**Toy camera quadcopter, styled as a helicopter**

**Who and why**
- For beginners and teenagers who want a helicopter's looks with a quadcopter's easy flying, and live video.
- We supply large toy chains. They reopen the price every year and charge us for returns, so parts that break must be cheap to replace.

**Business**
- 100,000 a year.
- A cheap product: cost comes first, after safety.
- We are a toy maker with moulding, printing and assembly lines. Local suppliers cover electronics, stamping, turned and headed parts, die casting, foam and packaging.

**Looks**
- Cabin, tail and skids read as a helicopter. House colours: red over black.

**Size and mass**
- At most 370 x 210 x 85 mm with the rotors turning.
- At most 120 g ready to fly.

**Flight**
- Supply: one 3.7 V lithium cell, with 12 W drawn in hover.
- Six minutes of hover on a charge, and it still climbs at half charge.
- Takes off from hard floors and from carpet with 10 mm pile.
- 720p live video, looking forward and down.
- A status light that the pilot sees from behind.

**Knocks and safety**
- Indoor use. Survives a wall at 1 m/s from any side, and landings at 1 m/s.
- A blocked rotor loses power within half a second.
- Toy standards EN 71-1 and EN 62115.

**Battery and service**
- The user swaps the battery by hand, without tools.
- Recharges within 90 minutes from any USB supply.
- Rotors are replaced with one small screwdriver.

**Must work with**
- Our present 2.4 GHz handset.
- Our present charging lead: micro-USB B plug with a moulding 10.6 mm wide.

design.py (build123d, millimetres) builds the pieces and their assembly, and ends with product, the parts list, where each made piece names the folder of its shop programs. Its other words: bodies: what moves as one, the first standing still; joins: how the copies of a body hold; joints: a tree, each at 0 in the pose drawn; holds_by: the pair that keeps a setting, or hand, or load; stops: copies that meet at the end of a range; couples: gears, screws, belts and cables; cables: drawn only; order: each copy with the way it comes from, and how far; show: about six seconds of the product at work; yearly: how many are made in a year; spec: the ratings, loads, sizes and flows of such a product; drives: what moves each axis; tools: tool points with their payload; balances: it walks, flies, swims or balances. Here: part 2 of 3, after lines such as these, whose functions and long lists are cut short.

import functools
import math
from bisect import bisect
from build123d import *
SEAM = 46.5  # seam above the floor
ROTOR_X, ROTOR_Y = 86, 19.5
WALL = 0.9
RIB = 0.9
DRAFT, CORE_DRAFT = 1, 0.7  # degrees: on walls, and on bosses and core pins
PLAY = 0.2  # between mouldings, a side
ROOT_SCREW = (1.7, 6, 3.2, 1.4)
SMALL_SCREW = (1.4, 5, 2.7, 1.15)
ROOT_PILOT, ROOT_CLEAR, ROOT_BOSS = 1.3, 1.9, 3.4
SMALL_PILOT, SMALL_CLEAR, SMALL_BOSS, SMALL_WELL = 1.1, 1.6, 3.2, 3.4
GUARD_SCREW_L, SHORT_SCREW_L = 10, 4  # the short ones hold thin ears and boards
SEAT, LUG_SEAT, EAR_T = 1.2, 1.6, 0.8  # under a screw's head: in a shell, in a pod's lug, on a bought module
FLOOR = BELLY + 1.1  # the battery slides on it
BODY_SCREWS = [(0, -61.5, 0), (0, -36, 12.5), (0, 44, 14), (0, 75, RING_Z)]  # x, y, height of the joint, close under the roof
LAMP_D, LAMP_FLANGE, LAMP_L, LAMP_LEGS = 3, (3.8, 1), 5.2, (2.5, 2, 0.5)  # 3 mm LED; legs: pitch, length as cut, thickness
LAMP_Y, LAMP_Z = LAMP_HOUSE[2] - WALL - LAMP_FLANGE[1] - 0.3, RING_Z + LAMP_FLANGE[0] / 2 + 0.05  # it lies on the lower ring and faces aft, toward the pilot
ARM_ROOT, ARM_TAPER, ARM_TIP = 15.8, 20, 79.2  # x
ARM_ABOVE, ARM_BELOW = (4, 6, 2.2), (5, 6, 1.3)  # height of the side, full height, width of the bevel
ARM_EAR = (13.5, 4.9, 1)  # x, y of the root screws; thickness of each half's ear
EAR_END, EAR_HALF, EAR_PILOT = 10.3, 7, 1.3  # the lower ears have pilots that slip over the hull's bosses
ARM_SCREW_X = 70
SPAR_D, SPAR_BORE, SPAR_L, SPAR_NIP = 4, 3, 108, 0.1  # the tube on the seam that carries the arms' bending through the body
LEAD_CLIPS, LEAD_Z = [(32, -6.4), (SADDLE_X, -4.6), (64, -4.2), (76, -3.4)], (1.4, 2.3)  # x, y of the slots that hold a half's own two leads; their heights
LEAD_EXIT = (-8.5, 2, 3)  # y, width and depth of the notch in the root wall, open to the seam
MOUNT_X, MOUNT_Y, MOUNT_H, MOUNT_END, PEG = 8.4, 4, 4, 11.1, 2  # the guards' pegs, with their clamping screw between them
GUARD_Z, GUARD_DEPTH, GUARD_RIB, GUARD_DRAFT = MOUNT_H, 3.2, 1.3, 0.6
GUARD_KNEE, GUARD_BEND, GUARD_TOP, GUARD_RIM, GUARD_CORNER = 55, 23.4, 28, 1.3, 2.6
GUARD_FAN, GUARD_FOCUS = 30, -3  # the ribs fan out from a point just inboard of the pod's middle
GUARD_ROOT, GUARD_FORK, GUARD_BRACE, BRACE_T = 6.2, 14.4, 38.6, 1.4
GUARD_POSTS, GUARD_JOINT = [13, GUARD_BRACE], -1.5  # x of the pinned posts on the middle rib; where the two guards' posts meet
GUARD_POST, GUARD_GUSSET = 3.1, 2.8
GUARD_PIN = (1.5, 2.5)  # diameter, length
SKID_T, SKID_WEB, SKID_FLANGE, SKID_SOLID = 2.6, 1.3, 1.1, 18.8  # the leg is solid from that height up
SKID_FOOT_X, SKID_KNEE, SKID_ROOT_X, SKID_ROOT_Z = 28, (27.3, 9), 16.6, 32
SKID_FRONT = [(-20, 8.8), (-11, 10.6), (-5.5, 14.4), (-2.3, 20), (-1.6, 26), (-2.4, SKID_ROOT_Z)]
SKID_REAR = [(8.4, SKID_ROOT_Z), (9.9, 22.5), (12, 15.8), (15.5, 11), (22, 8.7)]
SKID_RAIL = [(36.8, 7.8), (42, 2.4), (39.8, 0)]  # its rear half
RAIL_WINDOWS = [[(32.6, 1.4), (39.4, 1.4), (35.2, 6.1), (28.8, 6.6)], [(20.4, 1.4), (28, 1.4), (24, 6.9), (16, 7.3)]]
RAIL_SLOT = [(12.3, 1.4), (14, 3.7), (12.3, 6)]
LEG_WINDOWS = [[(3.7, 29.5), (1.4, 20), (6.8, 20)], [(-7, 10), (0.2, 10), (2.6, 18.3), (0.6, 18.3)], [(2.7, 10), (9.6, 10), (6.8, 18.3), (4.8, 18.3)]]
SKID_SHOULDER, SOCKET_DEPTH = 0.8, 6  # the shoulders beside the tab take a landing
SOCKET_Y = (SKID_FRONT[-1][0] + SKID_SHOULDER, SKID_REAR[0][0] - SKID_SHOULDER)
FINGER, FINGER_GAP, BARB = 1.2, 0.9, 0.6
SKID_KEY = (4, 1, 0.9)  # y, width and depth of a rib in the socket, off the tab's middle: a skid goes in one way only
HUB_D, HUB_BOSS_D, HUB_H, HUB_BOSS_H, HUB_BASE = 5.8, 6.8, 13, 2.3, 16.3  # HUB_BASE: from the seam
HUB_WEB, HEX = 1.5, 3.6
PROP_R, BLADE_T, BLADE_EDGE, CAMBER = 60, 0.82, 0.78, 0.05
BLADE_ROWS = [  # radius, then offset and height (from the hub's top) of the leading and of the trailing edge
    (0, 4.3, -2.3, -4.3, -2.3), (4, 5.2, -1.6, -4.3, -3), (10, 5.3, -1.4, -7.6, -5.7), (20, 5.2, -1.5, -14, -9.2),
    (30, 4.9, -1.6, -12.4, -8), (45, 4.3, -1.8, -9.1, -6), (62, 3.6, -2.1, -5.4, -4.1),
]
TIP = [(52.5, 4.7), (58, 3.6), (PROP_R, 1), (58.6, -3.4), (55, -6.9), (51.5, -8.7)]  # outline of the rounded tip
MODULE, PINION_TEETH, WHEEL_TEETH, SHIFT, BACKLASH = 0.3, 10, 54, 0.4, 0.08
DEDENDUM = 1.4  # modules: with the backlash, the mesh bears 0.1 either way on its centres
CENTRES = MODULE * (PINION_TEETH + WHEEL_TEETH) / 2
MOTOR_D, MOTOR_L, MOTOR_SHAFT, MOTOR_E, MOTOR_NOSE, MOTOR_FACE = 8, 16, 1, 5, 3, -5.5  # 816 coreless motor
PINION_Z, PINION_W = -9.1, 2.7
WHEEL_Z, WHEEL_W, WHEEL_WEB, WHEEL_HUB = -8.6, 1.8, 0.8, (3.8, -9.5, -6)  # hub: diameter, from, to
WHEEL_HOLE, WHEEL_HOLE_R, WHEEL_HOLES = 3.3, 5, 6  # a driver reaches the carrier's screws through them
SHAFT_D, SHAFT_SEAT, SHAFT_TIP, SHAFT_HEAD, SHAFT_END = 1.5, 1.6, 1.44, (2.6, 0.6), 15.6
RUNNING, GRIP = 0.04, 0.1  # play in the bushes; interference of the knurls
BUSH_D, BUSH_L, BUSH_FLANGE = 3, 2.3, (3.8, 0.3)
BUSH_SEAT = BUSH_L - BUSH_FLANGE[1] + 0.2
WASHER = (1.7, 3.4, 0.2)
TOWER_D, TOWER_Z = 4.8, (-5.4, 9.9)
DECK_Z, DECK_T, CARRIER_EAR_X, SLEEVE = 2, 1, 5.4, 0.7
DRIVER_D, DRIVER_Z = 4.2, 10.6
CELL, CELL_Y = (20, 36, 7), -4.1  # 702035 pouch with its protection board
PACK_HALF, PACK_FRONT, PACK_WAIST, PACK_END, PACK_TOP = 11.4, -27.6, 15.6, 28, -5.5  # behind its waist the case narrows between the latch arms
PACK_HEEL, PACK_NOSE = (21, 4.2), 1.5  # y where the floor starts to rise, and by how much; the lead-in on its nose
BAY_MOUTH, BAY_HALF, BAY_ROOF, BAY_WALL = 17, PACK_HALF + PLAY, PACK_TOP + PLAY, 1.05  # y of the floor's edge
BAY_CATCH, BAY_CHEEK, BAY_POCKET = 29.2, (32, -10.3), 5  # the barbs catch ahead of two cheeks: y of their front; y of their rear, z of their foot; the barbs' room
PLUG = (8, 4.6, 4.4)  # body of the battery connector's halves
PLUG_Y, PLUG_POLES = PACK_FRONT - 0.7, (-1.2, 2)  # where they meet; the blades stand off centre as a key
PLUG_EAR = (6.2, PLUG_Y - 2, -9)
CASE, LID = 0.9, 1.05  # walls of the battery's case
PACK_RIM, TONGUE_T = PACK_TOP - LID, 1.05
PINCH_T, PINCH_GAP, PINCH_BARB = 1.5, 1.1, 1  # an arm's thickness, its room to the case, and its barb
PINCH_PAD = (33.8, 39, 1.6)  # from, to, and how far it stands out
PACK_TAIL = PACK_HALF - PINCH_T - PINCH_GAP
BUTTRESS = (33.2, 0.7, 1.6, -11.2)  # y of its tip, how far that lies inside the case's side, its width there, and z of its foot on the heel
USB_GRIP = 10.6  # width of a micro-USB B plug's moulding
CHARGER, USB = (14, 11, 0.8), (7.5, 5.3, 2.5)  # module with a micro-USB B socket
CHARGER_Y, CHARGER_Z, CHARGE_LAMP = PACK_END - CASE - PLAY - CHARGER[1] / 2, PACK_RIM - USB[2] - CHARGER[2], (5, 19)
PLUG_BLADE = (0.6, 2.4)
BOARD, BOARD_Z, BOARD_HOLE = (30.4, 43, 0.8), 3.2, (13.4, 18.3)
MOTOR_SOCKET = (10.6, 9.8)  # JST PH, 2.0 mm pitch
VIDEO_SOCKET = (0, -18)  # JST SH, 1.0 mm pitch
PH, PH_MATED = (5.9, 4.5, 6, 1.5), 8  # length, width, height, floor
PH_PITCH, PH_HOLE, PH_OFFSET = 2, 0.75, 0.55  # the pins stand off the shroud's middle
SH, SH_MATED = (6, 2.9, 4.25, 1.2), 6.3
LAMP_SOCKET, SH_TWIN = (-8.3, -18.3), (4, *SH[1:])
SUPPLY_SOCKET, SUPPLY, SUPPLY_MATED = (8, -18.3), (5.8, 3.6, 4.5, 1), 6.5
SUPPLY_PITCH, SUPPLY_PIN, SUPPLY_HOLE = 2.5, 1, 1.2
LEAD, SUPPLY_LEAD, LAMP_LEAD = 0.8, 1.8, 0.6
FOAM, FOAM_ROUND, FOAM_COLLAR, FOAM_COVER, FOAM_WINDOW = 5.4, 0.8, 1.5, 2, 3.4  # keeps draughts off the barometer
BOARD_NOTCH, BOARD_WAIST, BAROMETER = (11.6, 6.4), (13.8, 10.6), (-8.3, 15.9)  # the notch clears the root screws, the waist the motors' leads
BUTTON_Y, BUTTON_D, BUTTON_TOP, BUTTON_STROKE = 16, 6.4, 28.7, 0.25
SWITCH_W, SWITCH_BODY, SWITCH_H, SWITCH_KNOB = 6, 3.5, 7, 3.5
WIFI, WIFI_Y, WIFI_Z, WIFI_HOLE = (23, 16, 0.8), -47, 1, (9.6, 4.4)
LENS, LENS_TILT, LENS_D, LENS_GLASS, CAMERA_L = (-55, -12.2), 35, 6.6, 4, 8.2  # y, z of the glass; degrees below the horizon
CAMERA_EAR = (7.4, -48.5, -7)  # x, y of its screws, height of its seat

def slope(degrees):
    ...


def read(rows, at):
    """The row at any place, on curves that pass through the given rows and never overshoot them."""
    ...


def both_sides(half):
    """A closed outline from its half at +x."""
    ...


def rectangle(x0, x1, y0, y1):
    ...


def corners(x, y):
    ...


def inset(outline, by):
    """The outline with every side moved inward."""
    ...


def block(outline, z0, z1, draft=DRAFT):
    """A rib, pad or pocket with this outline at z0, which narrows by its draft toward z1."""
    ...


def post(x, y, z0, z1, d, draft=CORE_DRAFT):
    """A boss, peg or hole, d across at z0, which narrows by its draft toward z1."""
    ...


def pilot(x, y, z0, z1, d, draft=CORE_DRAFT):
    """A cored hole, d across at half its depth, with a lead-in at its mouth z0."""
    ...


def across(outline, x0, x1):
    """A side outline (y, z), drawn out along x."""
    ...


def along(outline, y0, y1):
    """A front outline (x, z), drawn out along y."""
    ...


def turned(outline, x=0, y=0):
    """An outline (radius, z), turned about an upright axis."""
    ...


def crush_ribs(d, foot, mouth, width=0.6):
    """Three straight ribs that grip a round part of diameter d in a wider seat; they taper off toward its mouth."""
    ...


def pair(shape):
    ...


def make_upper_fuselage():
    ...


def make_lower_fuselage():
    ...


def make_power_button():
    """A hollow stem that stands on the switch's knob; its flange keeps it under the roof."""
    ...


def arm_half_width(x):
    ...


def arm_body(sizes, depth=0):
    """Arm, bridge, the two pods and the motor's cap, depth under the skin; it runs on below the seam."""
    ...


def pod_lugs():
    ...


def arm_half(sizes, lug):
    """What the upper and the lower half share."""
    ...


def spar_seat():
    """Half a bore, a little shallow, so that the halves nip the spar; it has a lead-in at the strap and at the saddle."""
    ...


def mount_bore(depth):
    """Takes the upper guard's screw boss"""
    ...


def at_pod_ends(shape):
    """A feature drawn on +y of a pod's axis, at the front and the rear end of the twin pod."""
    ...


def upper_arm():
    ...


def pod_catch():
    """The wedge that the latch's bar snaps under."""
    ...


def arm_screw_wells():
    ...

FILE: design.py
@functools.cache
def lower_arm():
    with BuildPart() as arm:
        add(arm_half(ARM_BELOW, LUG_SEAT))
        add(at_pod_ends(pod_catch()))
        # Screw well, and the holes for the guard's boss and screw
        add(post(ARM_SCREW_X, 0, 0, ARM_BELOW[1] - WALL / 2, SMALL_WELL + 2 * RIB, -DRAFT))
        add(arm_screw_wells(), mode=Mode.SUBTRACT)
        add([post(x, y, 0, LUG_SEAT, SMALL_CLEAR, 0) for x, y in [*pod_lugs(), (ARM_SCREW_X, 0)]], mode=Mode.SUBTRACT)
        add([mount_bore(PLAY - GUARD_JOINT), post(ROTOR_X + MOUNT_X, 0, 0, MOUNT_H, SMALL_CLEAR, 0)], mode=Mode.SUBTRACT)
        # The rail that holds the battery down, with a ramp at each end, and the pilots for the hull's bosses
        end, low = BAY_MOUTH - 0.3, -BAY_ROOF
        add(block(rectangle(EAR_END, EAR_END + RIB + 0.1, -end, end), 0, low, 0.6) & across(both_sides([(end, 0), (end, low - 1.5), (end - 4, low)]), 0, ARM_ROOT))
        for y in (-ARM_EAR[1], ARM_EAR[1]):
            add(post(ARM_EAR[0], y, ARM_EAR[2], ARM_EAR[2] + EAR_PILOT, ROOT_BOSS + 2 * RIB, DRAFT))
            add(pilot(ARM_EAR[0], y, ARM_EAR[2] + EAR_PILOT, ARM_EAR[2], ROOT_BOSS + PLAY), mode=Mode.SUBTRACT)
        add(spar_seat(), mode=Mode.SUBTRACT)
        # Two lips line the upper half up on its walls
        x = LEAD_CLIPS[0][0] + 5
        wall = arm_half_width(x + RIB / 2) - WALL - 0.15
        lip = across([(wall + 0.4, ARM_BELOW[1]), (wall + 0.4, 0.3), (wall, 0.3), (wall - 0.05, -0.8), (wall - 0.5, -1.5), (wall - 1.2, -1.5), (wall - 1.4, ARM_BELOW[1])], x - 1, x + 1)
        lip &= block(rectangle(x - RIB / 2, x + RIB / 2, 0, 14), -2, ARM_BELOW[1], -CORE_DRAFT) & arm_body(ARM_BELOW, WALL / 2)
        add([lip, lip.mirror(Plane.XZ)])
    return arm.part


def make_spar():
    with BuildPart() as spar:
        with BuildSketch(Plane.YZ):
            Circle(SPAR_D / 2)
            Circle(SPAR_BORE / 2, mode=Mode.SUBTRACT)
        extrude(amount=SPAR_L / 2, both=True)
    return spar.part


def mirrored(part, plane=Plane.YZ):
    with BuildPart() as other:
        add(part.mirror(plane))
    return other.part


def make_upper_arm_left():
    return upper_arm()


def make_upper_arm_right():
    return mirrored(upper_arm())


def make_lower_arm_left():
    return lower_arm()


def make_lower_arm_right():
    return mirrored(lower_arm())


# ======================================================================== Guards
def guard_dish():
    """The dish that ribs and rim are cut from: flat by the pod, curving up round the propeller."""
    centre, top = GUARD_Z + GUARD_DEPTH + GUARD_BEND, GUARD_TOP + 1
    inner, outer = GUARD_BEND, GUARD_BEND + GUARD_DEPTH
    ends = [(GUARD_KNEE + math.sqrt(r * r - (centre - top) ** 2), top) for r in (inner, outer)]
    with BuildPart() as dish:
        with BuildSketch(Plane.XZ):
            with BuildLine():
                Polyline((GUARD_KNEE, centre - inner), (0, centre - inner), (0, centre - outer), (GUARD_KNEE, centre - outer))
                TangentArc((GUARD_KNEE, centre - inner), ends[0], tangent=(1, 0))
                TangentArc((GUARD_KNEE, centre - outer), ends[1], tangent=(1, 0))
                Line(*ends)
            make_face()
        revolve(axis=Axis.Z)
    return dish.part


def guard_fan(x, offset=0):
    """A point on the outer rib's middle line, or offset outside it."""
    return x, (x - GUARD_FOCUS) * slope(GUARD_FAN) + offset / math.cos(math.radians(GUARD_FAN))


def rounded_top(solid, radius):
    """Rounds the two long edges of a solid's top."""
    edges = solid.faces().sort_by(Axis.Z)[-1].edges().filter_by(lambda edge: abs(edge.tangent_at(0.5).X) > 0.8 and edge.length > 20)
    return solid.fillet(radius, edges)


def guard_half():
    """Three ribs, the cross brace, the rim and the root plate."""
    half, far = GUARD_RIB / 2, GUARD_KNEE + 1.4 * GUARD_BEND
    with BuildSketch() as inner:
        Polygon((GUARD_FOCUS + (half - guard_fan(GUARD_FOCUS, -half)[1]) / slope(GUARD_FAN), half), (far, half), guard_fan(far, -half), align=None)
        Circle(GUARD_BRACE - GUARD_RIB * 0.7, mode=Mode.INTERSECT)
        Circle(GUARD_FORK, mode=Mode.SUBTRACT)
        fillet(vertices(), 1.2)
    with BuildSketch() as outer:
        Polygon((GUARD_FORK, half), (far, half), guard_fan(far, -half), guard_fan(GUARD_FORK, -half), align=None)
        Circle(GUARD_BRACE + GUARD_RIB * 0.7, mode=Mode.SUBTRACT)
        fillet(vertices(), 1.2)
    windows = [Solid.extrude_taper(inner.face(), (0, 0, GUARD_DEPTH + 1), GUARD_DRAFT),
               rounded_top(Solid.extrude_taper(outer.face(), (0, 0, GUARD_TOP - GUARD_RIM - GUARD_Z + 0.1), GUARD_DRAFT), GUARD_CORNER - GUARD_RIM - 0.2)]
    with BuildSketch() as brace:  # it is shallower than the ribs
        Polygon((GUARD_FORK, half + 0.1), (far, half + 0.1), guard_fan(far, -half - 0.1), guard_fan(GUARD_FORK, -half - 0.1), align=None)
        Circle(GUARD_BRACE + 3, mode=Mode.INTERSECT)
        Circle(GUARD_BRACE - 3, mode=Mode.SUBTRACT)
    windows += [Solid.extrude(brace.face(), (0, 0, GUARD_DEPTH - BRACE_T + 0.1))]
    outline = [guard_fan(GUARD_ROOT, half), guard_fan(far, half)]
    with BuildPart() as guard:
        add(guard_dish())
        add(rounded_top(block([*outline, *[(x, -y) for x, y in reversed(outline)]], GUARD_Z - 0.1, GUARD_TOP, -GUARD_DRAFT), GUARD_CORNER), mode=Mode.INTERSECT)
        add([Pos(Z=GUARD_Z - 0.1) * cut for window in windows for cut in (window, window.mirror(Plane.XZ))], mode=Mode.SUBTRACT)
        add([post(MOUNT_X, y, GUARD_Z, 0.8, PEG, CORE_DRAFT) for y in (-MOUNT_Y, MOUNT_Y)])
    return guard.part


def guard_ties():
    """Where the brace meets the outer ribs: the posts there are screwed together."""
    fan = math.radians(GUARD_FAN)
    turn = fan + math.asin(-GUARD_FOCUS * math.sin(fan) / GUARD_BRACE)
    return [(GUARD_BRACE * math.cos(turn), way * GUARD_BRACE * math.sin(turn)) for way in (-1, 1)]


def make_upper_guard():
    """The boss in the mount and the pinned posts stop short, so that the root screw clamps both plates on the mount."""
    face, (pin, _) = GUARD_Z + GUARD_DEPTH, GUARD_PIN
    with BuildPart() as guard:
        add(guard_half())
        add([post(x, y, face, GUARD_JOINT, SMALL_BOSS + 0.2, CORE_DRAFT) for x, y in guard_ties()])
        add(post(MOUNT_X, 0, GUARD_Z, GUARD_JOINT, SMALL_BOSS, CORE_DRAFT))
        add([pilot(x, y, GUARD_JOINT, face - 1.2, SMALL_PILOT) for x, y in [*guard_ties(), (MOUNT_X, 0)]], mode=Mode.SUBTRACT)
        add([post(x, 0, face, GUARD_JOINT + PLAY, GUARD_POST + 0.2, CORE_DRAFT) for x in GUARD_POSTS])
        add([pilot(x, 0, GUARD_JOINT + PLAY, face - 1.2, pin) for x in GUARD_POSTS], mode=Mode.SUBTRACT)
    return guard.part


def post_cores():
    """Core out the lower guard's pinned posts"""
    return [post(x, 0, GUARD_Z + GUARD_DEPTH, GUARD_Z - 1, GUARD_PIN[0] - 0.2, CORE_DRAFT) for x in GUARD_POSTS]


def make_lower_guard():
    face, (pin, length) = GUARD_Z + GUARD_DEPTH, GUARD_PIN
    with BuildPart() as guard:
        add(guard_half())
        add([post(x, y, face, -GUARD_JOINT, GUARD_POST + 0.1, 0.6) for x, y in [*guard_ties(), *((x, 0) for x in GUARD_POSTS)]])
        add([post(x, y, face, -GUARD_JOINT, SMALL_CLEAR, -0.6) for x, y in [*guard_ties(), (MOUNT_X, 0)]], mode=Mode.SUBTRACT)
        add([post(x, 0, -GUARD_JOINT, -GUARD_JOINT - length, pin, CORE_DRAFT) for x in GUARD_POSTS])
        add(post_cores(), mode=Mode.SUBTRACT)
        add(block(rectangle(GUARD_BRACE - GUARD_GUSSET, GUARD_BRACE + GUARD_GUSSET, -RIB / 2, RIB / 2), GUARD_Z + 0.5, -GUARD_JOINT + 0.1, 0.6) - post(GUARD_BRACE, 0, face, 0, pin + 0.5, 0))
    return guard.part


# ======================================================================== Skids
def skid_front(inner, outer):
    """The skid seen from ahead, between two offsets from its middle: the leg splays out from an upright tab to the rail."""
    line = [(SKID_FOOT_X, 0), SKID_KNEE, (SKID_ROOT_X, SKID_ROOT_Z), (SKID_ROOT_X, SKID_ROOT_Z + SOCKET_DEPTH + 3)]
    return [*[(x + outer, z) for x, z in line], *[(x + inner, z) for x, z in reversed(line)]]


def skid_outline(depth=0):
    """Leg and rail seen from the side, depth inside their edge."""
    points = inset([*SKID_FRONT, *SKID_REAR, *both_sides(SKID_RAIL)], depth)
    front, rear, rail = points[:len(SKID_FRONT)], points[len(SKID_FRONT):-2 * len(SKID_RAIL)], points[-2 * len(SKID_RAIL):]
    with BuildSketch() as outline:
        with BuildLine():
            Spline(*front)
            Line(front[-1], rear[0])
            Spline(*rear)
            Polyline(rear[-1], *rail, front[0])
        make_face()
    return outline.sketch


@functools.cache
def make_skid_left():
    (front, rear), ledge, gap = SOCKET_Y, SKID_ROOT_Z + SOCKET_DEPTH + PLAY, FINGER + FINGER_GAP
    with BuildPart() as hollow:  # the inner side is a web between flanges
        extrude(Plane.YZ * skid_outline(SKID_FLANGE), SKID_FOOT_X + SKID_T, (1, 0, 0))
        add(along(skid_front(-SKID_T, SKID_T / 2 - SKID_WEB), -50, 50), mode=Mode.INTERSECT)
        split(bisect_by=Plane.XY.offset(SKID_SOLID), keep=Keep.BOTTOM)
    with BuildPart() as skid:
        with BuildSketch(Plane.YZ):
            add(skid_outline())
            fillet(vertices().filter_by(lambda v: abs(v.X) >= SKID_RAIL[0][0] - 1), 1)
            for window in [both_sides(RAIL_SLOT), *RAIL_WINDOWS, *[[(-y, z) for y, z in reversed(rail)] for rail in RAIL_WINDOWS], *LEG_WINDOWS]:
                with BuildSketch(mode=Mode.SUBTRACT):
                    Polygon(*window, align=None)
                    fillet(vertices(), 0.5)
            # Tab: a tongue between two barbed fingers
            Polygon((front + gap, SKID_ROOT_Z), (rear - gap, SKID_ROOT_Z), (rear - gap, ledge), (rear - gap - 0.6, ledge + 1), (front + gap + 0.6, ledge + 1), (front + gap, ledge), align=None)
            for y, way in ((front, -1), (rear, 1)):
                finger = [(y, SKID_ROOT_Z), (y, ledge), (y + way * BARB, ledge), (y + way * BARB, ledge + 0.4), (y - way * 0.2, ledge + 1.9), (y - way * FINGER, ledge + 1.9), (y - way * FINGER, SKID_ROOT_Z)]
                Polygon(*finger[::way], align=None)
        extrude(amount=SKID_FOOT_X + SKID_T)
        add(along(skid_front(-SKID_T / 2, SKID_T / 2), -50, 50), mode=Mode.INTERSECT)
        add(hollow.part, mode=Mode.SUBTRACT)
        # Keyway in the tongue
        y, width, depth = SKID_KEY
        add(block(rectangle(SKID_ROOT_X - SKID_T, SKID_ROOT_X - SKID_T / 2 + depth + 0.1, y - width / 2 - PLAY, y + width / 2 + PLAY), SKID_ROOT_Z + 0.2, ledge + 2, 0), mode=Mode.SUBTRACT)
    return skid.part


def make_skid_right():
    return mirrored(make_skid_left())


# ======================================================================== Propellers
def blade_line(x, beyond=0):
    """Points of the camber line across the blades at x, each with the thickness there; the blade on +x leads toward +y."""
    lead, lead_z, trail, trail_z = read(BLADE_ROWS, abs(x))
    way, arch = math.copysign(1, x), CAMBER * (lead - trail) * min(abs(x) / 14, 1)
    shares = [-beyond, 0.25, 0.5, 0.75, 1 + beyond]
    points = [(Vector(x, way * (lead + (trail - lead) * s), HUB_H + lead_z + (trail_z - lead_z) * s + 4 * arch * s * (1 - s)), BLADE_EDGE + (BLADE_T - BLADE_EDGE) * 4 * s * (1 - s)) for s in shares]
    return points[::int(way)]


def blade_stations():
    return [BLADE_ROWS[-1][0] * k / 20 for k in range(-20, 21)]


def blade_section(x):
    faces = [[point + Vector(0, 0, way * t / 2) for point, t in blade_line(x)] for way in (1, -1)]
    return Wire([*(Edge.make_spline(points) for points in faces), *(Edge.make_line(faces[0][k], faces[1][k]) for k in (0, -1))])


def hexagon(across_flats):
    return [(across_flats / math.sqrt(3) * math.cos(k * math.pi / 3), across_flats / math.sqrt(3) * math.sin(k * math.pi / 3)) for k in range(6)]


def hub_sockets():
    """A hexagon socket in each end, so that one moulding serves above and below."""
    return [block(hexagon(HEX), (HUB_H + way * HUB_WEB) / 2, (HUB_H + way * HUB_H) / 2, -0.6) for way in (1, -1)]


@functools.cache
def make_propeller_anticlockwise():
    with BuildPart() as propeller:
        add(Solid.make_loft([blade_section(x) for x in blade_stations()]))
        with BuildSketch() as tip:
            with BuildLine():
                Spline(*TIP)
                Polyline(TIP[-1], (TIP[-1][0], -12), (PROP_R + 5, -12), (PROP_R + 5, 8), (TIP[0][0], 8), TIP[0])
            make_face()
            add(tip.sketch_local.rotate(Axis.Z, 180))
        extrude(amount=HUB_H + 1, mode=Mode.SUBTRACT)
        root = HUB_H - HUB_BOSS_H
        add([post(0, 0, root, 0, HUB_D + 0.1, 0.6), post(0, 0, root, HUB_H, HUB_BOSS_D, DRAFT)])
        add([*hub_sockets(), post(0, 0, 0, HUB_H, SMALL_CLEAR, 0)], mode=Mode.SUBTRACT)
    return propeller.part


def make_propeller_clockwise():
    return mirrored(make_propeller_anticlockwise(), Plane.XZ)


# ======================================================================== Rotor drives
def make_carrier():
    """Holds the motor and the shaft's bushes at the gears' centre distance."""
    sleeve, top = MOTOR_D + 2 * SLEEVE, DECK_Z + DECK_T
    with BuildPart() as carrier:
        add([post(0, 0, top, z, TOWER_D, CORE_DRAFT) for z in TOWER_Z])
        add(post(0, CENTRES, top, MOTOR_FACE - SLEEVE, sleeve + 0.15, CORE_DRAFT))
        add(block(rectangle(-0.5, 0.5, 1, CENTRES - 3), top, TOWER_Z[0] + 0.5, CORE_DRAFT))
        with BuildSketch(Plane.XY.offset(DECK_Z)):
            RectangleRounded(2 * CARRIER_EAR_X + SMALL_BOSS + 0.2, SMALL_BOSS + 0.2, 1)
            with GridLocations(2 * CARRIER_EAR_X, 0, 2, 1):
                Circle(SMALL_CLEAR / 2, mode=Mode.SUBTRACT)
        extrude(amount=DECK_T)
        add(carrier_bores(), mode=Mode.SUBTRACT)
        # Straight ribs grip the motor in its drafted seat and the bushes in theirs, which are straight
        add([Pos(0, CENTRES) * rib for rib in crush_ribs(MOTOR_D, MOTOR_FACE, top - 0.5)])
        add([rib for end, way in zip(TOWER_Z, (1, -1)) for rib in crush_ribs(BUSH_D, end + way * BUSH_SEAT, end + way * 0.1, 0.5)])
    return carrier.part


def carrier_bores():
    bush, motor, (low, high) = (BUSH_D + 0.04) / 2, (MOTOR_D + 0.02) / 2, TOWER_Z
    deep, top = BUSH_SEAT, DECK_Z + DECK_T
    tower = [(0, low), (bush + 0.15, low), (bush, low + 0.3), (bush, low + deep), (bush - 0.2, low + deep), (bush - 0.32, top), (bush - 0.2, high - deep), (bush, high - deep), (bush, high - 0.3), (bush + 0.15, high), (0, high)]
    seat = [(0, MOTOR_FACE - SLEEVE), (2.3, MOTOR_FACE - SLEEVE), (2.3, MOTOR_FACE), (motor, MOTOR_FACE), (motor + (top - MOTOR_FACE) * slope(CORE_DRAFT), top - 0.3), (motor + 0.25, top), (0, top)]
    return [turned(tower), turned(seat, 0, CENTRES)]


def gear_outline(teeth, shift):
    """Involute teeth of 20 degrees, the first one on +x."""
    pitch, angle = MODULE * teeth / 2, math.radians(20)
    base, root, tip = pitch * math.cos(angle), pitch + MODULE * (shift - DEDENDUM), pitch + MODULE * (shift + (0.8 if shift > 0 else 1))
    involute = lambda a: math.tan(a) - a
    half = lambda r: (math.pi / 2 + 2 * shift * math.tan(angle) - BACKLASH / MODULE / 2) / teeth + involute(angle) - involute(math.acos(min(base / r, 1)))
    edges, at = [], lambda r, a: Vector(r * math.cos(a), r * math.sin(a))
    for k in range(teeth):
        rising, falling = ([at(r, 2 * math.pi * k / teeth + way * half(r)) for r in (root, (root + tip) / 2, tip)] for way in (-1, 1))
        edges += [Edge.make_three_point_arc(*rising), Edge.make_line(rising[-1], falling[-1]), Edge.make_three_point_arc(*reversed(falling)),
                  Edge.make_line(falling[0], at(root, 2 * math.pi * (k + 1) / teeth - half(root)))]
    return Face(Wire(edges))


def make_main_gear():
    hub, low, high = WHEEL_HUB
    rim, step = MODULE * (WHEEL_TEETH / 2 - SHIFT - DEDENDUM) - 0.8, (WHEEL_W - WHEEL_WEB) / 2
    with BuildPart() as wheel:
        extrude(Pos(Z=WHEEL_Z) * Rot(Z=90 + 180 / WHEEL_TEETH) * gear_outline(WHEEL_TEETH, -SHIFT), WHEEL_W, (0, 0, 1))
        add([post(0, 0, z, z + way * step, 2 * rim, 5) for z, way in ((WHEEL_Z, 1), (WHEEL_Z + WHEEL_W, -1))], mode=Mode.SUBTRACT)
        add([post(0, 0, WHEEL_Z + WHEEL_W / 2, z, hub, DRAFT) for z in (low, high)])
        with Locations((0, 0, WHEEL_Z + WHEEL_W)), PolarLocations(WHEEL_HOLE_R, WHEEL_HOLES):
            Hole(WHEEL_HOLE / 2)
        add(pilot(0, 0, low, high, SHAFT_SEAT - GRIP, 0), mode=Mode.SUBTRACT)
    return wheel.part


def make_pinion():
    with BuildPart() as pinion:
        extrude(Pos(Z=PINION_Z) * Rot(Z=-90) * gear_outline(PINION_TEETH, SHIFT), PINION_W, (0, 0, 1))
        add(pilot(0, 0, PINION_Z + PINION_W, PINION_Z, MOTOR_SHAFT + 0.02, 0), mode=Mode.SUBTRACT)
        add(crush_ribs(MOTOR_SHAFT, PINION_Z, PINION_Z + PINION_W - 0.1, 0.35))
    return pinion.part


def shaft_outline():
    """(radius, z) from the head to the tip; the gear's seat and the tip are knurled."""
    head, (_, low, high), journal = SHAFT_HEAD[0] / 2, WHEEL_HUB, (SHAFT_D - RUNNING) / 2
    return [(0, low - SHAFT_HEAD[1]), (head - 0.15, low - SHAFT_HEAD[1]), (head, low - SHAFT_HEAD[1] + 0.15), (head, low), (SHAFT_SEAT / 2, low), (SHAFT_SEAT / 2, high - 0.3), (journal, high - 0.1),
            (journal, DRIVER_Z - 0.2), (SHAFT_TIP / 2, DRIVER_Z), (SHAFT_TIP / 2, SHAFT_END - 0.3), (SHAFT_TIP / 2 - 0.15, SHAFT_END), (0, SHAFT_END)]


def make_rotor_shaft():
    with BuildPart() as shaft:
        with BuildSketch(Plane.XZ):
            Polygon(*shaft_outline(), align=None)
        revolve(axis=Axis.Z)
    return shaft.part


def make_propeller_driver():
    """The white sleeve on the shaft: its hexagon keys the propeller, whose screw goes into its end."""
    top = HUB_BASE + (HUB_H - HUB_WEB) / 2
    with BuildPart() as driver:
        add(post(0, 0, HUB_BASE - 0.1, DRIVER_Z, DRIVER_D, 0.6))
        add(block(hexagon(HEX), HUB_BASE - 0.1, top, 0.7))
        chamfer(faces().sort_by(Axis.Z)[-1].edges(), 0.3)
        add([pilot(0, 0, DRIVER_Z, SHAFT_END, SHAFT_TIP - GRIP, 0), pilot(0, 0, top, top - 4.8, SMALL_PILOT, 0)], mode=Mode.SUBTRACT)
    return driver.part


def make_bush():
    with BuildPart() as bush:
        add([post(0, 0, 0, BUSH_FLANGE[1], BUSH_FLANGE[0], 0), post(0, 0, 0, BUSH_FLANGE[1] - BUSH_L, BUSH_D, 0)])
        chamfer(edges().group_by(Axis.Z)[0], 0.15)
        Hole(SHAFT_D / 2)
    return bush.part


def make_thrust_washer():
    with BuildPart() as washer:
        add(post(0, 0, 0, WASHER[2], WASHER[1], 0))
        Hole(WASHER[0] / 2)
    return washer.part


def make_motor_can():
    with BuildPart() as can:
        with Locations((0, 0, -MOTOR_L / 2)):
            Cylinder(MOTOR_D / 2, MOTOR_L)
        fillet(can.edges().group_by(Axis.Z)[-1], 0.4)
        with Locations((0, 0, 0.2)):
            Cylinder(MOTOR_NOSE / 2, 0.6)
        with Locations((0, 0, -MOTOR_L)):
            Cylinder(MOTOR_D / 2 - 0.5, 0.8, mode=Mode.SUBTRACT)  # the rear cap lies inside the rim
        with PolarLocations(MOTOR_D * 0.3, 3, 90):
            Hole(0.35, 0.6)  # vent dimples
        with Locations((0, 0, 0.5)):
            Hole(MOTOR_SHAFT / 2 + 0.03, MOTOR_L - 1.5)
    return can.part


def make_motor_shaft():
    with BuildPart() as shaft:
        with Locations((0, 0, MOTOR_E)):
            Cylinder(MOTOR_SHAFT / 2, MOTOR_E + MOTOR_L - 3, align=(Align.CENTER, Align.CENTER, Align.MAX))
        chamfer(shaft.edges().group_by(Axis.Z)[-1], 0.1)
    return shaft.part


def tapping_screw(d, length, head, height):
    with BuildPart() as screw:
        add(turned([(0, -length), (0.15, -length), (d / 2, 0.8 * d - length), (d / 2, 0), (head / 2, 0), (head / 2, 0.6 * height), (0.35 * head, height), (0, height)]))
        with Locations((0, 0, height)):
            Box(0.55 * head, 0.14 * head, height, mode=Mode.SUBTRACT)
            Box(0.14 * head, 0.55 * head, height, mode=Mode.SUBTRACT)
    return screw.part


def make_root_screw():
    return tapping_screw(*ROOT_SCREW)


def make_small_screw():
    return tapping_screw(*SMALL_SCREW)


def make_short_screw():
    return tapping_screw(SMALL_SCREW[0], SHORT_SCREW_L, *SMALL_SCREW[2:])


def make_guard_screw():
    return tapping_screw(SMALL_SCREW[0], GUARD_SCREW_L, *SMALL_SCREW[2:])


# ======================================================================== Battery pack
def pack_plan():
    return both_sides([(PACK_HALF - PACK_NOSE, PACK_FRONT), (PACK_HALF, PACK_FRONT + PACK_NOSE), (PACK_HALF, PACK_WAIST), (PACK_TAIL, PACK_WAIST), (PACK_TAIL, PACK_END)])


def pack_body(depth=0):
    """The tray, depth under its skin; its nose has a lead-in all round, and its heel slopes as the belly does."""
    rim, floor, (heel, rise) = PACK_RIM, FLOOR + 0.05, PACK_HEEL
    side = inset([(PACK_FRONT + PACK_NOSE + 0.3, floor), (heel, floor), (2 * PACK_END - heel, floor + 2 * rise), (2 * PACK_END - heel, rim + 5), (PACK_FRONT - 3, rim + 5), (PACK_FRONT - 3, floor + PACK_NOSE + 3.3)], depth)
    return block(inset(pack_plan(), depth), rim + 0.01 * bool(depth), floor - 1, 0.6) & across(side, -20, 20)


def pinch_arm():
    """A side wall runs on as a spring, with a barb half way and a dished pad at its end, which stands clear under the tail."""
    (pad, end, out), inner, floor, catch = PINCH_PAD, PACK_HALF - PINCH_T, FLOOR + 0.05, BAY_CATCH - PLAY
    outside = [(PACK_HALF, PACK_WAIST - CASE), (PACK_HALF, BAY_CHEEK[0]), (PACK_HALF + out, pad), (PACK_HALF + out - 0.3, (pad + end) / 2), (PACK_HALF + out + 0.4, end - 0.7), (PACK_HALF + out + 0.4, end)]
    inside = [(inner + out + 0.2, end), (inner + out - 0.2, pad + 0.8), (inner, BAY_CHEEK[0] + 0.8), (inner, PACK_WAIST - CASE)]
    side = [(PACK_WAIST - CASE, floor), (PACK_HEEL[0], floor), (end - 1.5, floor + 2), (end, floor + 3.5), (end, PACK_RIM), (PACK_WAIST - CASE, PACK_RIM)]
    barb = [(PACK_HALF - 0.5, catch - 4), (PACK_HALF - 0.1, catch - 4), (PACK_HALF + PINCH_BARB, catch - 0.7), (PACK_HALF + PINCH_BARB, catch), (PACK_HALF - 0.5, catch)]
    return (block(outside + inside, PACK_RIM, floor - 1, 0.6) & across(side, 0, 20)).fuse(block(barb, PACK_RIM, BAY_CHEEK[1], 0.6))


def pinch_buttress():
    """It backs a latch arm up to the root of its pad, and leaves room for the charging plug"""
    (tip, back, width, foot), inner, root = BUTTRESS, USB_GRIP / 2 + PLAY, PACK_END - CASE / 2
    outline = [(inner, root), (PACK_TAIL, root), (PACK_TAIL, PACK_END), (PACK_TAIL - back, tip), (PACK_TAIL - back - width, tip), (inner, PACK_END)]
    return block(outline, PACK_RIM, foot, 0.6)


def tray_notches():
    """For the blade socket and for the charger's USB socket; both are filled, so that the case is closed."""
    rim = PACK_RIM
    return [block(rectangle(-PLUG[0] / 2 + 0.6, PLUG[0] / 2 - 0.6, PACK_FRONT - 0.5, PACK_FRONT + CASE + 0.5), rim - PLUG[2], rim + 1, -DRAFT),
            block(rectangle(-USB[0] / 2 - 0.1, USB[0] / 2 + 0.1, PACK_END - CASE - 0.5, PACK_END + 0.5), rim - USB[2] - 0.05, rim + 1, -DRAFT)]


def make_battery_tray():
    front = CHARGER_Y - CHARGER[1] / 2 - 0.1
    with BuildPart() as tray:
        add(pack_body())
        add([pack_body(CASE), *tray_notches()], mode=Mode.SUBTRACT)
        add(pair(pinch_arm()) + pair(pinch_buttress()))
        # Two ribs carry the charger; cross walls from them to the case's sides take the charging plug's push, and part the charger from the cell
        ribs = [block(rectangle(4, x, front - RIB, y), z, FLOOR, -0.6) for x, y, z in ((PACK_TAIL, front, CHARGER_Z + 1.5), (4 + RIB, front + 4, CHARGER_Z))]
        add([side for rib in ribs for side in pair(rib & pack_body(CASE / 2))])
    return tray.part


def make_battery_lid():
    rim, inside = PACK_RIM, PACK_TAIL - CASE - 0.1
    with BuildPart() as lid:
        with BuildSketch(Plane.XY.offset(rim)):
            Polygon(*pack_plan(), align=None)
            with Locations(CHARGE_LAMP):
                Circle(0.6, mode=Mode.SUBTRACT)
        extrude(amount=LID)
        add(across([(PACK_FRONT, PACK_TOP - 0.4), (PACK_FRONT + 0.6, PACK_TOP), (PACK_FRONT, PACK_TOP)], -PACK_HALF, PACK_HALF), mode=Mode.SUBTRACT)
        # Tongues locate the lid in the tray for welding; the rear ones hold the charger down
        add(pair(block(rectangle(PLUG[0] / 2 + 1, PACK_HALF - PACK_NOSE - CASE, PACK_FRONT + CASE + 0.1, PACK_FRONT + CASE + 0.1 + TONGUE_T), rim, rim - 1.2, 2)))
        add(pair(block(rectangle(inside - TONGUE_T, inside, CHARGER_Y - 3, CHARGER_Y + 1), rim, CHARGER_Z + CHARGER[2], 2)))
    return lid.part


def make_charger():
    """Board, micro-USB B socket and charging chip."""
    mouth, top = PACK_END - CHARGER_Y, CHARGER[2]
    with BuildPart() as charger:
        with BuildSketch():
            RectangleRounded(CHARGER[0], CHARGER[1], 0.5)
        extrude(amount=top)
        add(block(rectangle(-USB[0] / 2, USB[0] / 2, mouth - USB[1], mouth), top, top + USB[2], 0))
        add(block(rectangle(0.3 - USB[0] / 2, USB[0] / 2 - 0.3, mouth - 3.5, mouth), top + 0.3, top + USB[2] - 0.3, 0), mode=Mode.SUBTRACT)
        add([block(rectangle(-2.5, 2.5, mouth - 3.5, mouth - 0.8), top + 1.4, top + 2, 0), block(rectangle(-1.5, 1.5, -3, 0), top, top + 0.9, 0)])
    return charger.part

def make_cell():
    with BuildPart() as cell:
        with Locations((0, CELL_Y, FLOOR + 0.05 + CASE + CELL[2] / 2)):
            Box(*CELL)
        fillet(edges().filter_by(Axis.Y), 1.5)
    return cell.part


def plug_blades(grown=0):
    middle, (thick, wide) = PACK_RIM - PLUG[2] / 2, (size / 2 + grown for size in PLUG_BLADE)
    return [block(rectangle(x - thick, x + thick, PLUG_Y - 0.5, PLUG_Y + 3.4 + 6 * grown), middle - wide, middle + wide, 0) for x in PLUG_POLES]


def make_battery_socket():
    """The pack's half of the connector; a groove on each side grips the tray's wall."""
    rim = PACK_RIM
    with BuildPart() as socket:
        add(block(rectangle(-PLUG[0] / 2, PLUG[0] / 2, PLUG_Y, PLUG_Y + PLUG[1]), rim - PLUG[2], rim, 0))
        add(pair(block(rectangle(PLUG[0] / 2 - 0.7, PLUG[0], PACK_FRONT - 0.05, PACK_FRONT + CASE + 0.1), rim - PLUG[2], rim, 0)) + plug_blades(0.02), mode=Mode.SUBTRACT)
    return socket.part


def make_battery_plug():
    """The drone's half of the connector, with two blades and two screw ears."""
    rim = PACK_RIM
    with BuildPart() as plug:
        add([block(rectangle(-PLUG[0] / 2, PLUG[0] / 2, PLUG_Y - PLUG[1], PLUG_Y), rim - PLUG[2], rim, 0), *plug_blades()])
        with BuildSketch(Plane.XY.offset(PLUG_EAR[2])), Locations((0, PLUG_EAR[1])):
            SlotCenterToCenter(2 * PLUG_EAR[0], SMALL_BOSS + 0.2)
            with GridLocations(2 * PLUG_EAR[0], 0, 2, 1):
                Circle(SMALL_CLEAR / 2, mode=Mode.SUBTRACT)
        extrude(amount=EAR_T)
    return plug.part


# ======================================================================== Boards and camera
def board_outline():
    x, y, (notch_x, notch_y), (waist_x, waist_y) = BOARD[0] / 2, BOARD[1] / 2, BOARD_NOTCH, BOARD_WAIST
    steps = [(notch_x, notch_y - 1), (notch_x + 1, notch_y), (waist_x - 0.4, notch_y), (waist_x, notch_y + 0.4), (waist_x, waist_y), (x, waist_y + x - waist_x)]
    return both_sides([(x - 1, -y), (x, 1 - y), *[(a, -b) for a, b in reversed(steps)], *steps, (x, y - 2), (x - 2, y)])


def make_flight_board():
    with BuildPart() as board:
        with BuildSketch():
            Polygon(*board_outline(), align=None)
            with Locations(*corners(*BOARD_HOLE)):
                Circle(SMALL_CLEAR / 2, mode=Mode.SUBTRACT)
            with Locations(*[(x, y + pin) for x, y in corners(*MOTOR_SOCKET) for pin in (-PH_PITCH / 2, PH_PITCH / 2)]):
                Circle(PH_HOLE / 2, mode=Mode.SUBTRACT)
            with Locations(*[(SUPPLY_SOCKET[0] + pin, SUPPLY_SOCKET[1]) for pin in (-SUPPLY_PITCH / 2, SUPPLY_PITCH / 2)]):
                Circle(SUPPLY_HOLE / 2, mode=Mode.SUBTRACT)
        extrude(amount=BOARD[2])
    return board.part


def keyed_socket(length, width, height, floor):
    """A connector's shroud, its length along y, with the slot for its plug's key."""
    with BuildPart() as shroud:
        add(block(rectangle(-width / 2, width / 2, -length / 2, length / 2), 0, height, 0))
        add([block(inset(rectangle(-width / 2, width / 2, -length / 2, length / 2), 0.5), floor, height, 0), block(rectangle(-width, 0, -0.6, 0.6), floor, height, 0)], mode=Mode.SUBTRACT)
    return shroud.part


def keyed_plug(length, width, height, floor, top):
    with BuildPart() as plug:
        outline = rectangle(-width / 2, width / 2, -length / 2, length / 2)
        add([block(inset(outline, 0.48), floor, height, 0), block(outline, height, top, 0), block(rectangle(-width / 2, 0, -0.5, 0.5), floor + 0.5, height, 0)])
    return plug.part


def make_motor_socket():
    with BuildPart() as socket:
        add(Pos(PH_OFFSET) * keyed_socket(*PH))
        add([post(0, y, -2.6, PH[2] - 0.6, 0.6, 0) for y in (-PH_PITCH / 2, PH_PITCH / 2)])
    return socket.part


def make_motor_plug():
    with BuildPart() as plug:
        add(Pos(PH_OFFSET) * keyed_plug(*PH, PH_MATED))
        add([post(0, y, 0, PH[2], 0.6, 0) for y in (-PH_PITCH / 2, PH_PITCH / 2)], mode=Mode.SUBTRACT)
    return plug.part


def make_video_socket():
    return keyed_socket(*SH)


def make_video_plug():
    return keyed_plug(*SH, SH_MATED)


def make_lamp_socket():
    return keyed_socket(*SH_TWIN)


def make_lamp_plug():
    return keyed_plug(*SH_TWIN, SH_MATED)


def make_supply_socket():
    with BuildPart() as socket:
        add(keyed_socket(*SUPPLY))
        add([post(0, y, -2, SUPPLY[2] - 0.5, SUPPLY_PIN, 0) for y in (-SUPPLY_PITCH / 2, SUPPLY_PITCH / 2)])
    return socket.part


def make_supply_plug():
    with BuildPart() as plug:
        add(keyed_plug(*SUPPLY, SUPPLY_MATED))
        add([post(0, y, 0, SUPPLY[2], SUPPLY_PIN, 0) for y in (-SUPPLY_PITCH / 2, SUPPLY_PITCH / 2)], mode=Mode.SUBTRACT)
    return plug.part


def make_lamp():
    (flange, thick), (pitch, legs, wire) = LAMP_FLANGE, LAMP_LEGS
    with BuildPart() as lamp:
        with BuildSketch(Plane.XZ):
            with BuildLine():
                Polyline((0, LAMP_L), (0, 0), (flange / 2, 0), (flange / 2, thick), (LAMP_D / 2, thick), (LAMP_D / 2, LAMP_L - LAMP_D / 2))
                TangentArc((0, LAMP_L), (LAMP_D / 2, LAMP_L - LAMP_D / 2), tangent=(1, 0))
            make_face()
        revolve(axis=Axis.Z)
        with Locations((0, 0, -legs / 2)), GridLocations(pitch, 0, 2, 1):
            Box(wire, wire, legs)
    return lamp.part


def make_switch_body():
    with BuildPart() as body:
        add(block(rectangle(-SWITCH_W / 2, SWITCH_W / 2, -SWITCH_W / 2, SWITCH_W / 2), 0, SWITCH_BODY, 0))
        add(post(0, 0, SWITCH_BODY - 0.8 - BUTTON_STROKE, SWITCH_BODY, SWITCH_KNOB + 0.2, 0), mode=Mode.SUBTRACT)
        with Locations((0, 0, 0.15)), GridLocations(SWITCH_W + 1.3, 4.5, 2, 2):
            Box(1.7, 0.7, 0.3)
    return body.part


def make_switch_plunger():
    with BuildPart() as plunger:
        add(post(0, 0, SWITCH_BODY - 0.8, SWITCH_H, SWITCH_KNOB, 0))
        chamfer(edges().group_by(Axis.Z)[-1], 0.15)
    return plunger.part


def make_foam_collar():
    with BuildPart() as collar:
        with BuildSketch():
            RectangleRounded(FOAM, FOAM, FOAM_ROUND)
            Circle(FOAM_WINDOW / 2, mode=Mode.SUBTRACT)
        extrude(amount=FOAM_COLLAR)
    return collar.part


def make_foam_cover():
    with BuildPart() as cover:
        with BuildSketch():
            RectangleRounded(FOAM, FOAM, FOAM_ROUND)
        extrude(amount=FOAM_COVER)
    return cover.part


def make_wifi_module():
    with BuildPart() as module:
        with BuildSketch():
            RectangleRounded(WIFI[0], WIFI[1], 1.5)
            with Locations(*[(a * WIFI_HOLE[0], WIFI_HOLE[1]) for a in (1, -1)]):
                Circle(SMALL_CLEAR / 2, mode=Mode.SUBTRACT)
        extrude(amount=WIFI[2])
        add(block(rectangle(-6.5, 6.5, -3, 5), WIFI[2], WIFI[2] + 1.6, 0))  # shield can
        add(block(rectangle(8, 10, -6, -1), WIFI[2], WIFI[2] + 1, 0))  # chip aerial
        add(block(rectangle(-5, 5, 0.5 - WIFI[1] / 2, 3.5 - WIFI[1] / 2), WIFI[2], WIFI[2] + 1.2, 0))  # ribbon connector: on top, facing forward
        add(block(rectangle(-6.5, -2.5, 5.6, 7.6), WIFI[2], WIFI[2] + 0.8, 0))  # its own lead comes soldered on and potted
    return module.part


def lens_plane():
    return Plane((0, *LENS), x_dir=(1, 0, 0), z_dir=(0, -math.cos(math.radians(LENS_TILT)), -math.sin(math.radians(LENS_TILT))))


def make_camera():
    with BuildPart() as camera:
        with Locations(lens_plane()):
            add([post(0, 0, 0, -3.2, LENS_D, 0), block(rectangle(-4, 4, -4, 4), -3.2, -CAMERA_L, 0)])
            add(post(0, 0, 0, -1, LENS_GLASS, 0), mode=Mode.SUBTRACT)
        with BuildSketch(Plane.XY.offset(CAMERA_EAR[2])), Locations((0, CAMERA_EAR[1])):
            SlotCenterToCenter(2 * CAMERA_EAR[0], SMALL_BOSS + 0.2)
            with GridLocations(2 * CAMERA_EAR[0], 0, 2, 1):
                Circle(SMALL_CLEAR / 2, mode=Mode.SUBTRACT)
        extrude(amount=EAR_T)
    return camera.part


def make_camera_lens():
    with BuildPart() as lens:
        with BuildSketch(Plane.XZ):
            with BuildLine():
                Polyline((0, 0), (0, -1), (LENS_GLASS / 2, -1), (LENS_GLASS / 2, -0.5))
                TangentArc((0, 0), (LENS_GLASS / 2, -0.5), tangent=(1, 0))
            make_face()
        revolve(axis=Axis.Z)
    return lens.part


# ======================================================================== Assembly
LEVEL, OVER = Pos(Z=SEAM), Rot(X=180)
BOARD_TOP = BOARD_Z + BOARD[2]
ROTORS = {"front right": (-1, 1), "rear right": (-1, -1), "rear left": (1, -1), "front left": (1, 1)}  # side, and up or down
DRIVES = [LEVEL * Pos(side * ROTOR_X, -up * ROTOR_Y) * Rot(X=90 - 90 * up) for side, up in ROTORS.values()]
MOTORS = [drive * Pos(0, CENTRES) for drive in DRIVES]
PROPELLERS = [LEVEL * Pos(side * ROTOR_X, -up * ROTOR_Y, HUB_BASE if up > 0 else -HUB_BASE - HUB_H) for side, up in ROTORS.values()]
SOCKETS = [LEVEL * Pos(side * MOTOR_SOCKET[0], -up * MOTOR_SOCKET[1], BOARD_TOP) * Rot(Z=90 - 90 * side) for side, up in ROTORS.values()]
TIPS = [LEVEL * Rot(Z=turn) * Pos(ROTOR_X) for turn in (0, 180)]  # left, right
VIDEO, SWITCH = LEVEL * Pos(*VIDEO_SOCKET, BOARD_TOP) * Rot(Z=90), LEVEL * Pos(0, BUTTON_Y, BOARD_TOP)
SUPPLY_AT, LAMP_AT = (LEVEL * Pos(*at, BOARD_TOP) * Rot(Z=90) for at in (SUPPLY_SOCKET, LAMP_SOCKET))

if __name__ == "__main__":
    carrier, gear, pinion, shaft, driver = make_carrier(), make_main_gear(), make_pinion(), make_rotor_shaft(), make_propeller_driver()
    bush, washer, can, motor_shaft = make_bush(), make_thrust_washer(), make_motor_can(), make_motor_shaft()
    anticlockwise, clockwise, upper_guard, lower_guard = make_propeller_anticlockwise(), make_propeller_clockwise(), make_upper_guard(), make_lower_guard()
    root_screw, small_screw, short_screw, guard_screw = make_root_screw(), make_small_screw(), make_short_screw(), make_guard_screw()
    socket, plug = make_motor_socket(), make_motor_plug()
    assembly = Compound(children=[
        LEVEL * make_lower_fuselage(),  # Lower fuselage-1
        LEVEL * make_upper_fuselage(),  # Upper fuselage-1
        LEVEL * make_upper_arm_left(),  # Upper arm left-1
        LEVEL * make_upper_arm_right(),  # Upper arm right-1
        LEVEL * OVER * make_lower_arm_left(),  # Lower arm left-1
        LEVEL * OVER * make_lower_arm_right(),  # Lower arm right-1
        LEVEL * make_spar(),  # Spar-1
        Pos() * make_skid_left(),  # Skid left-1
        Pos() * make_skid_right(),  # Skid right-1
        *[tip * upper_guard for tip in TIPS],  # Upper guard
        *[tip * OVER * lower_guard for tip in TIPS],  # Lower guard
        *[place * anticlockwise for place in PROPELLERS[0::2]],  # Propeller anticlockwise
        *[place * clockwise for place in PROPELLERS[1::2]],  # Propeller clockwise
        *[drive * carrier for drive in DRIVES],  # Carrier
        *[drive * Pos(Z=z) * turn * bush for drive in DRIVES for z, turn in zip(TOWER_Z, (OVER, Rot()))],  # Bush
        *[drive * Pos(Z=z) * washer for drive in DRIVES for z in (WHEEL_HUB[2], DRIVER_Z - WASHER[2])],  # Thrust washer
        *[drive * shaft for drive in DRIVES],  # Rotor shaft
        *[drive * gear for drive in DRIVES],  # Main gear
        *[drive * driver for drive in DRIVES],  # Propeller driver
        *[motor * Pos(Z=MOTOR_FACE) * OVER * can for motor in MOTORS[:2]],  # Motor can
        *[motor * Pos(Z=MOTOR_FACE) * OVER * motor_shaft for motor in MOTORS[:2]],  # Motor shaft
        *[motor * Pos(Z=MOTOR_FACE) * OVER * can for motor in MOTORS[2:]],  # Clockwise motor can
        *[motor * Pos(Z=MOTOR_FACE) * OVER * motor_shaft for motor in MOTORS[2:]],  # Clockwise motor shaft
        *[motor * pinion for motor in MOTORS],  # Pinion
        LEVEL * make_battery_tray(),  # Battery tray-1
        LEVEL * make_battery_lid(),  # Battery lid-1
        LEVEL * make_cell(),  # Cell-1
        LEVEL * Pos(0, CHARGER_Y, CHARGER_Z) * make_charger(),  # Charger-1
        LEVEL * make_battery_socket(),  # Battery socket-1
        LEVEL * make_battery_plug(),  # Battery plug-1
        LEVEL * Pos(Z=BOARD_Z) * make_flight_board(),  # Flight board-1
        LEVEL * Pos(*BAROMETER, BOARD_TOP) * make_foam_collar(),  # Foam collar-1
        LEVEL * Pos(*BAROMETER, BOARD_TOP + FOAM_COLLAR) * make_foam_cover(),  # Foam cover-1
        *[place * socket for place in SOCKETS],  # Motor socket
        *[place * plug for place in SOCKETS],  # Motor plug
        VIDEO * make_video_socket(),  # Video socket-1
        VIDEO * make_video_plug(),  # Video plug-1
        SUPPLY_AT * make_supply_socket(),  # Supply socket-1
        SUPPLY_AT * make_supply_plug(),  # Supply plug-1
        LAMP_AT * make_lamp_socket(),  # Lamp socket-1
        LAMP_AT * make_lamp_plug(),  # Lamp plug-1
        LEVEL * Pos(0, LAMP_Y, LAMP_Z) * Rot(X=-90) * make_lamp(),  # Lamp-1
        SWITCH * make_switch_body(),  # Switch body-1
        SWITCH * make_switch_plunger(),  # Switch plunger-1
        LEVEL * Pos(0, BUTTON_Y) * make_power_button(),  # Power button-1
        LEVEL * Pos(0, WIFI_Y, WIFI_Z) * make_wifi_module(),  # WiFi module-1
        LEVEL * make_camera(),  # Camera-1
        LEVEL * lens_plane().location * make_camera_lens(),  # Camera lens-1
        *[LEVEL * Pos(x, y, z - SEAT) * OVER * small_screw for x, y, z in BODY_SCREWS],  # Fuselage screw
        *[LEVEL * Pos(x, y, ARM_EAR[2]) * root_screw for x, y in corners(*ARM_EAR[:2])],  # Root screw
        *[LEVEL * Pos(side * x, y, -z) * OVER * small_screw for side in (1, -1) for x, y, z in [*[(*lug, LUG_SEAT) for lug in pod_lugs()], (ARM_SCREW_X, 0, SEAT)]],  # Arm screw
        *[drive * Pos(x, 0, DECK_Z) * OVER * short_screw for drive in DRIVES for x in (-CARRIER_EAR_X, CARRIER_EAR_X)],  # Carrier screw
        *[drive * Pos(Z=HUB_BASE + (HUB_H + HUB_WEB) / 2) * small_screw for drive in DRIVES],  # Propeller screw
        *[LEVEL * Pos(x, y, BOARD_TOP) * short_screw for x, y in corners(*BOARD_HOLE)],  # Board screw
        *[LEVEL * Pos(side * x, y, z + EAR_T) * short_screw for x, y, z in (PLUG_EAR, CAMERA_EAR, (WIFI_HOLE[0], WIFI_Y + WIFI_HOLE[1], WIFI_Z)) for side in (1, -1)],  # Module screw
        *[tip * Pos(x, y, -GUARD_Z - GUARD_DEPTH) * OVER * guard_screw for tip in TIPS for x, y in [(MOUNT_X, 0), *guard_ties()]],  # Guard screw
    ])


def copies(name, *numbers):
    return [f"{name}-{n}" for n in numbers]


def put(names, z=0, y=0, travel=20):
    return {"put": [names] if isinstance(names, str) else names, "from": [0, y, z], "travel": travel}


def propeller(k):
    return f"Propeller {'anticlockwise' if k % 2 else 'clockwise'}-{(k + 1) // 2}"


def motor_parts(k):
    """Can and shaft: the right arm's two motors turn anticlockwise at their shaft ends, the left arm's clockwise."""
    return [f"Motor {part}-{k}" if k < 3 else f"Clockwise motor {part}-{k - 2}" for part in ("can", "shaft")]


def drive_steps(k):
    """Builds drive k into the arm shell that has its collar; its leads are then pressed into that shell's slots, with the plug outside the root."""
    side, up = list(ROTORS.values())[k - 1]
    shell = f"{'Upper' if up > 0 else 'Lower'} arm {'left' if side > 0 else 'right'}-1"
    motor = [{"put": motor_parts(k)}, put(f"Pinion-{k}", -up, travel=6)]
    carried = [{"put": [f"Carrier-{k}"]}, put(f"Bush-{2 * k - 1}", -up, travel=6), put(f"Bush-{2 * k}", up, travel=6), {"group": f"motor {k}", "steps": motor}, put(f"@motor {k}", up)]
    geared = [{"put": [f"Rotor shaft-{k}"]}, put(f"Main gear-{k}", up, travel=30), put(f"Thrust washer-{2 * k - 1}", up, travel=30)]
    return [{"put": [shell]}, {"group": f"carrier {k}", "steps": carried}, put(f"@carrier {k}", -up, travel=25), put(copies("Carrier screw", 2 * k - 1, 2 * k), -up),
            {"group": f"shaft {k}", "steps": geared}, put(f"@shaft {k}", -up, travel=35), put(f"Thrust washer-{2 * k}", up, travel=10), put(f"Propeller driver-{k}", up, travel=10)]


def arm_steps(lower, upper, side, screws):
    """Closes one arm aside, and pushes it onto the spar."""
    shells = [{"group": f"shell {k}", "steps": drive_steps(k)} for k in (lower, upper)]
    steps = [*shells, {"put": [f"@shell {lower}"]}, put(f"@shell {upper}", 1, travel=40), put(copies("Arm screw", *screws), -1)]
    return [{"group": f"arm {upper}", "steps": steps}, {"put": [f"@arm {upper}"], "from": [side, 0, 0], "travel": SPAR_L / 2}]


def cable(d, finish, points, first, last):
    """A cable through points given from the seam, leaving along first and arriving along last."""
    points = [Vector(p) + Vector(0, 0, SEAM) for p in points]
    ways = [Vector(first), *((b - a).normalized() + (c - b).normalized() for a, b, c in zip(points, points[1:], points[2:])), Vector(last)]
    return {"d": d, "finish": finish, "through": [["frame", [round(v, 2) for v in p], [round(v, 3) for v in way.normalized()]] for p, way in zip(points, ways)]}


def motor_lead(side, up, pole):
    """From the motor's rear end, over its rim, down the bridge, through its own shell's slots and root notch, past the board's waist and over into its plug.

    Plus (pole 1, red or white) goes to cavity 1 of every plug.
    """
    y, end, tier = CENTRES - ROTOR_Y, MOTOR_FACE + MOTOR_L, LEAD_Z[pole > 0]
    x, socket = ROTOR_X + 1.1 * pole, -up * MOTOR_SOCKET[1]
    pin = socket - side * pole * PH_PITCH / 2
    outer = math.copysign(1, abs(pin) - MOTOR_SOCKET[1])
    pod = [(x, y + 1.4, end - 0.4), (x, y + 2.9, end + 1.3), (x, y + 4.4, end - 0.4), (x, y + 5.6, 5 + 0.5 * pole), (ROTOR_X - 5, -2.9, tier)]
    arm = [*[(at, lane, tier) for at, lane in reversed(LEAD_CLIPS)], (ARM_ROOT + 1.5, LEAD_EXIT[0] - 0.45 * outer, tier - 0.2)]
    rise = [(BOARD_WAIST[0] + 0.8, 8.4 + 0.45 * outer, BOARD_Z + 0.4), (14.3, 6.2 + 0.5 * outer, 7), (12.3 + 0.5 * outer, 4.6, 13 + 0.7 * outer), (11, abs(pin) - 2.8, BOARD_TOP + PH_MATED + 3.6 + 0.9 * outer)]
    points = [*[(a, up * b, up * c) for a, b, c in pod + arm], *[(a, -up * b, c) for a, b, c in rise], (MOTOR_SOCKET[0], pin, BOARD_TOP + PH_MATED)]
    colours = ("red", "blue") if side > 0 else ("white", "black")
    return cable(LEAD, f"{colours[pole < 0]} pvc", [(side * a, b, c) for a, b, c in points], (0, 0, up), (0, 0, -1))


def supply_leads():
    """Inside the pack, from the cell and from the charger to the blade socket; and the harness that arches from the blade plug to the board's keyed socket."""
    middle, leads, top = PACK_RIM - PLUG[2] / 2, [], BOARD_TOP + SUPPLY_MATED
    # The charging leads pass round the cell's ends and lie in the case's top corners, so that its face is free to swell
    edge, high, rear, front = PACK_HALF - CASE - 0.4, PACK_RIM - 0.4, CELL_Y + CELL[1] / 2 + 0.4, CELL_Y - CELL[1] / 2 - 0.4
    bend = [(5, -0.6), (2.6, 0), (1.3, 0.4), (0.4, 1.3), (0, 2.6), (0, 5)]
    lane = [(edge - a, rear - b) for a, b in bend] + [(edge - a, front + b) for a, b in reversed(bend)]
    for x, way, colour in zip(PLUG_POLES, (-1, 1), ("black", "red")):
        leads.append(cable(SUPPLY_LEAD, f"{colour} rubber", [(x, CELL_Y - CELL[1] / 2, middle), (x, PLUG_Y + PLUG[1], middle)], (0, -1, 0), (0, -1, 0)))
        charge = [(way * 3, CHARGER_Y - 4, CHARGER_Z + CHARGER[2]), *[(way * a, b, high) for a, b in lane], (x + way, PLUG_Y + PLUG[1], middle + 1)]
        leads.append(cable(LAMP_LEAD, f"{colour} pvc", charge, (0, -0.5, 1), (-way, -0.5, -0.3)))
        pin, y = SUPPLY_SOCKET[0] + way * SUPPLY_PITCH / 2, PLUG_Y - PLUG[1] / 2
        arch = [(x, y, PACK_RIM), ((x + pin) / 2 - 1, y - 0.5, top - 3), (pin - 0.8, (y + SUPPLY_SOCKET[1]) / 2, top + 5.6), (pin, SUPPLY_SOCKET[1], top)]
        leads.append(cable(SUPPLY_LEAD, f"{colour} rubber", arch, (0, 0, 1), (0, 0, -1)))
    thermistor = [(0, CELL_Y + CELL[1] / 2, CHARGER_Z + 1.8), (0, CHARGER_Y - 4, CHARGER_Z + CHARGER[2])]
    return [*leads, cable(LAMP_LEAD, "white pvc", thermistor, (0, 1, 0), (0, 1, -1))]
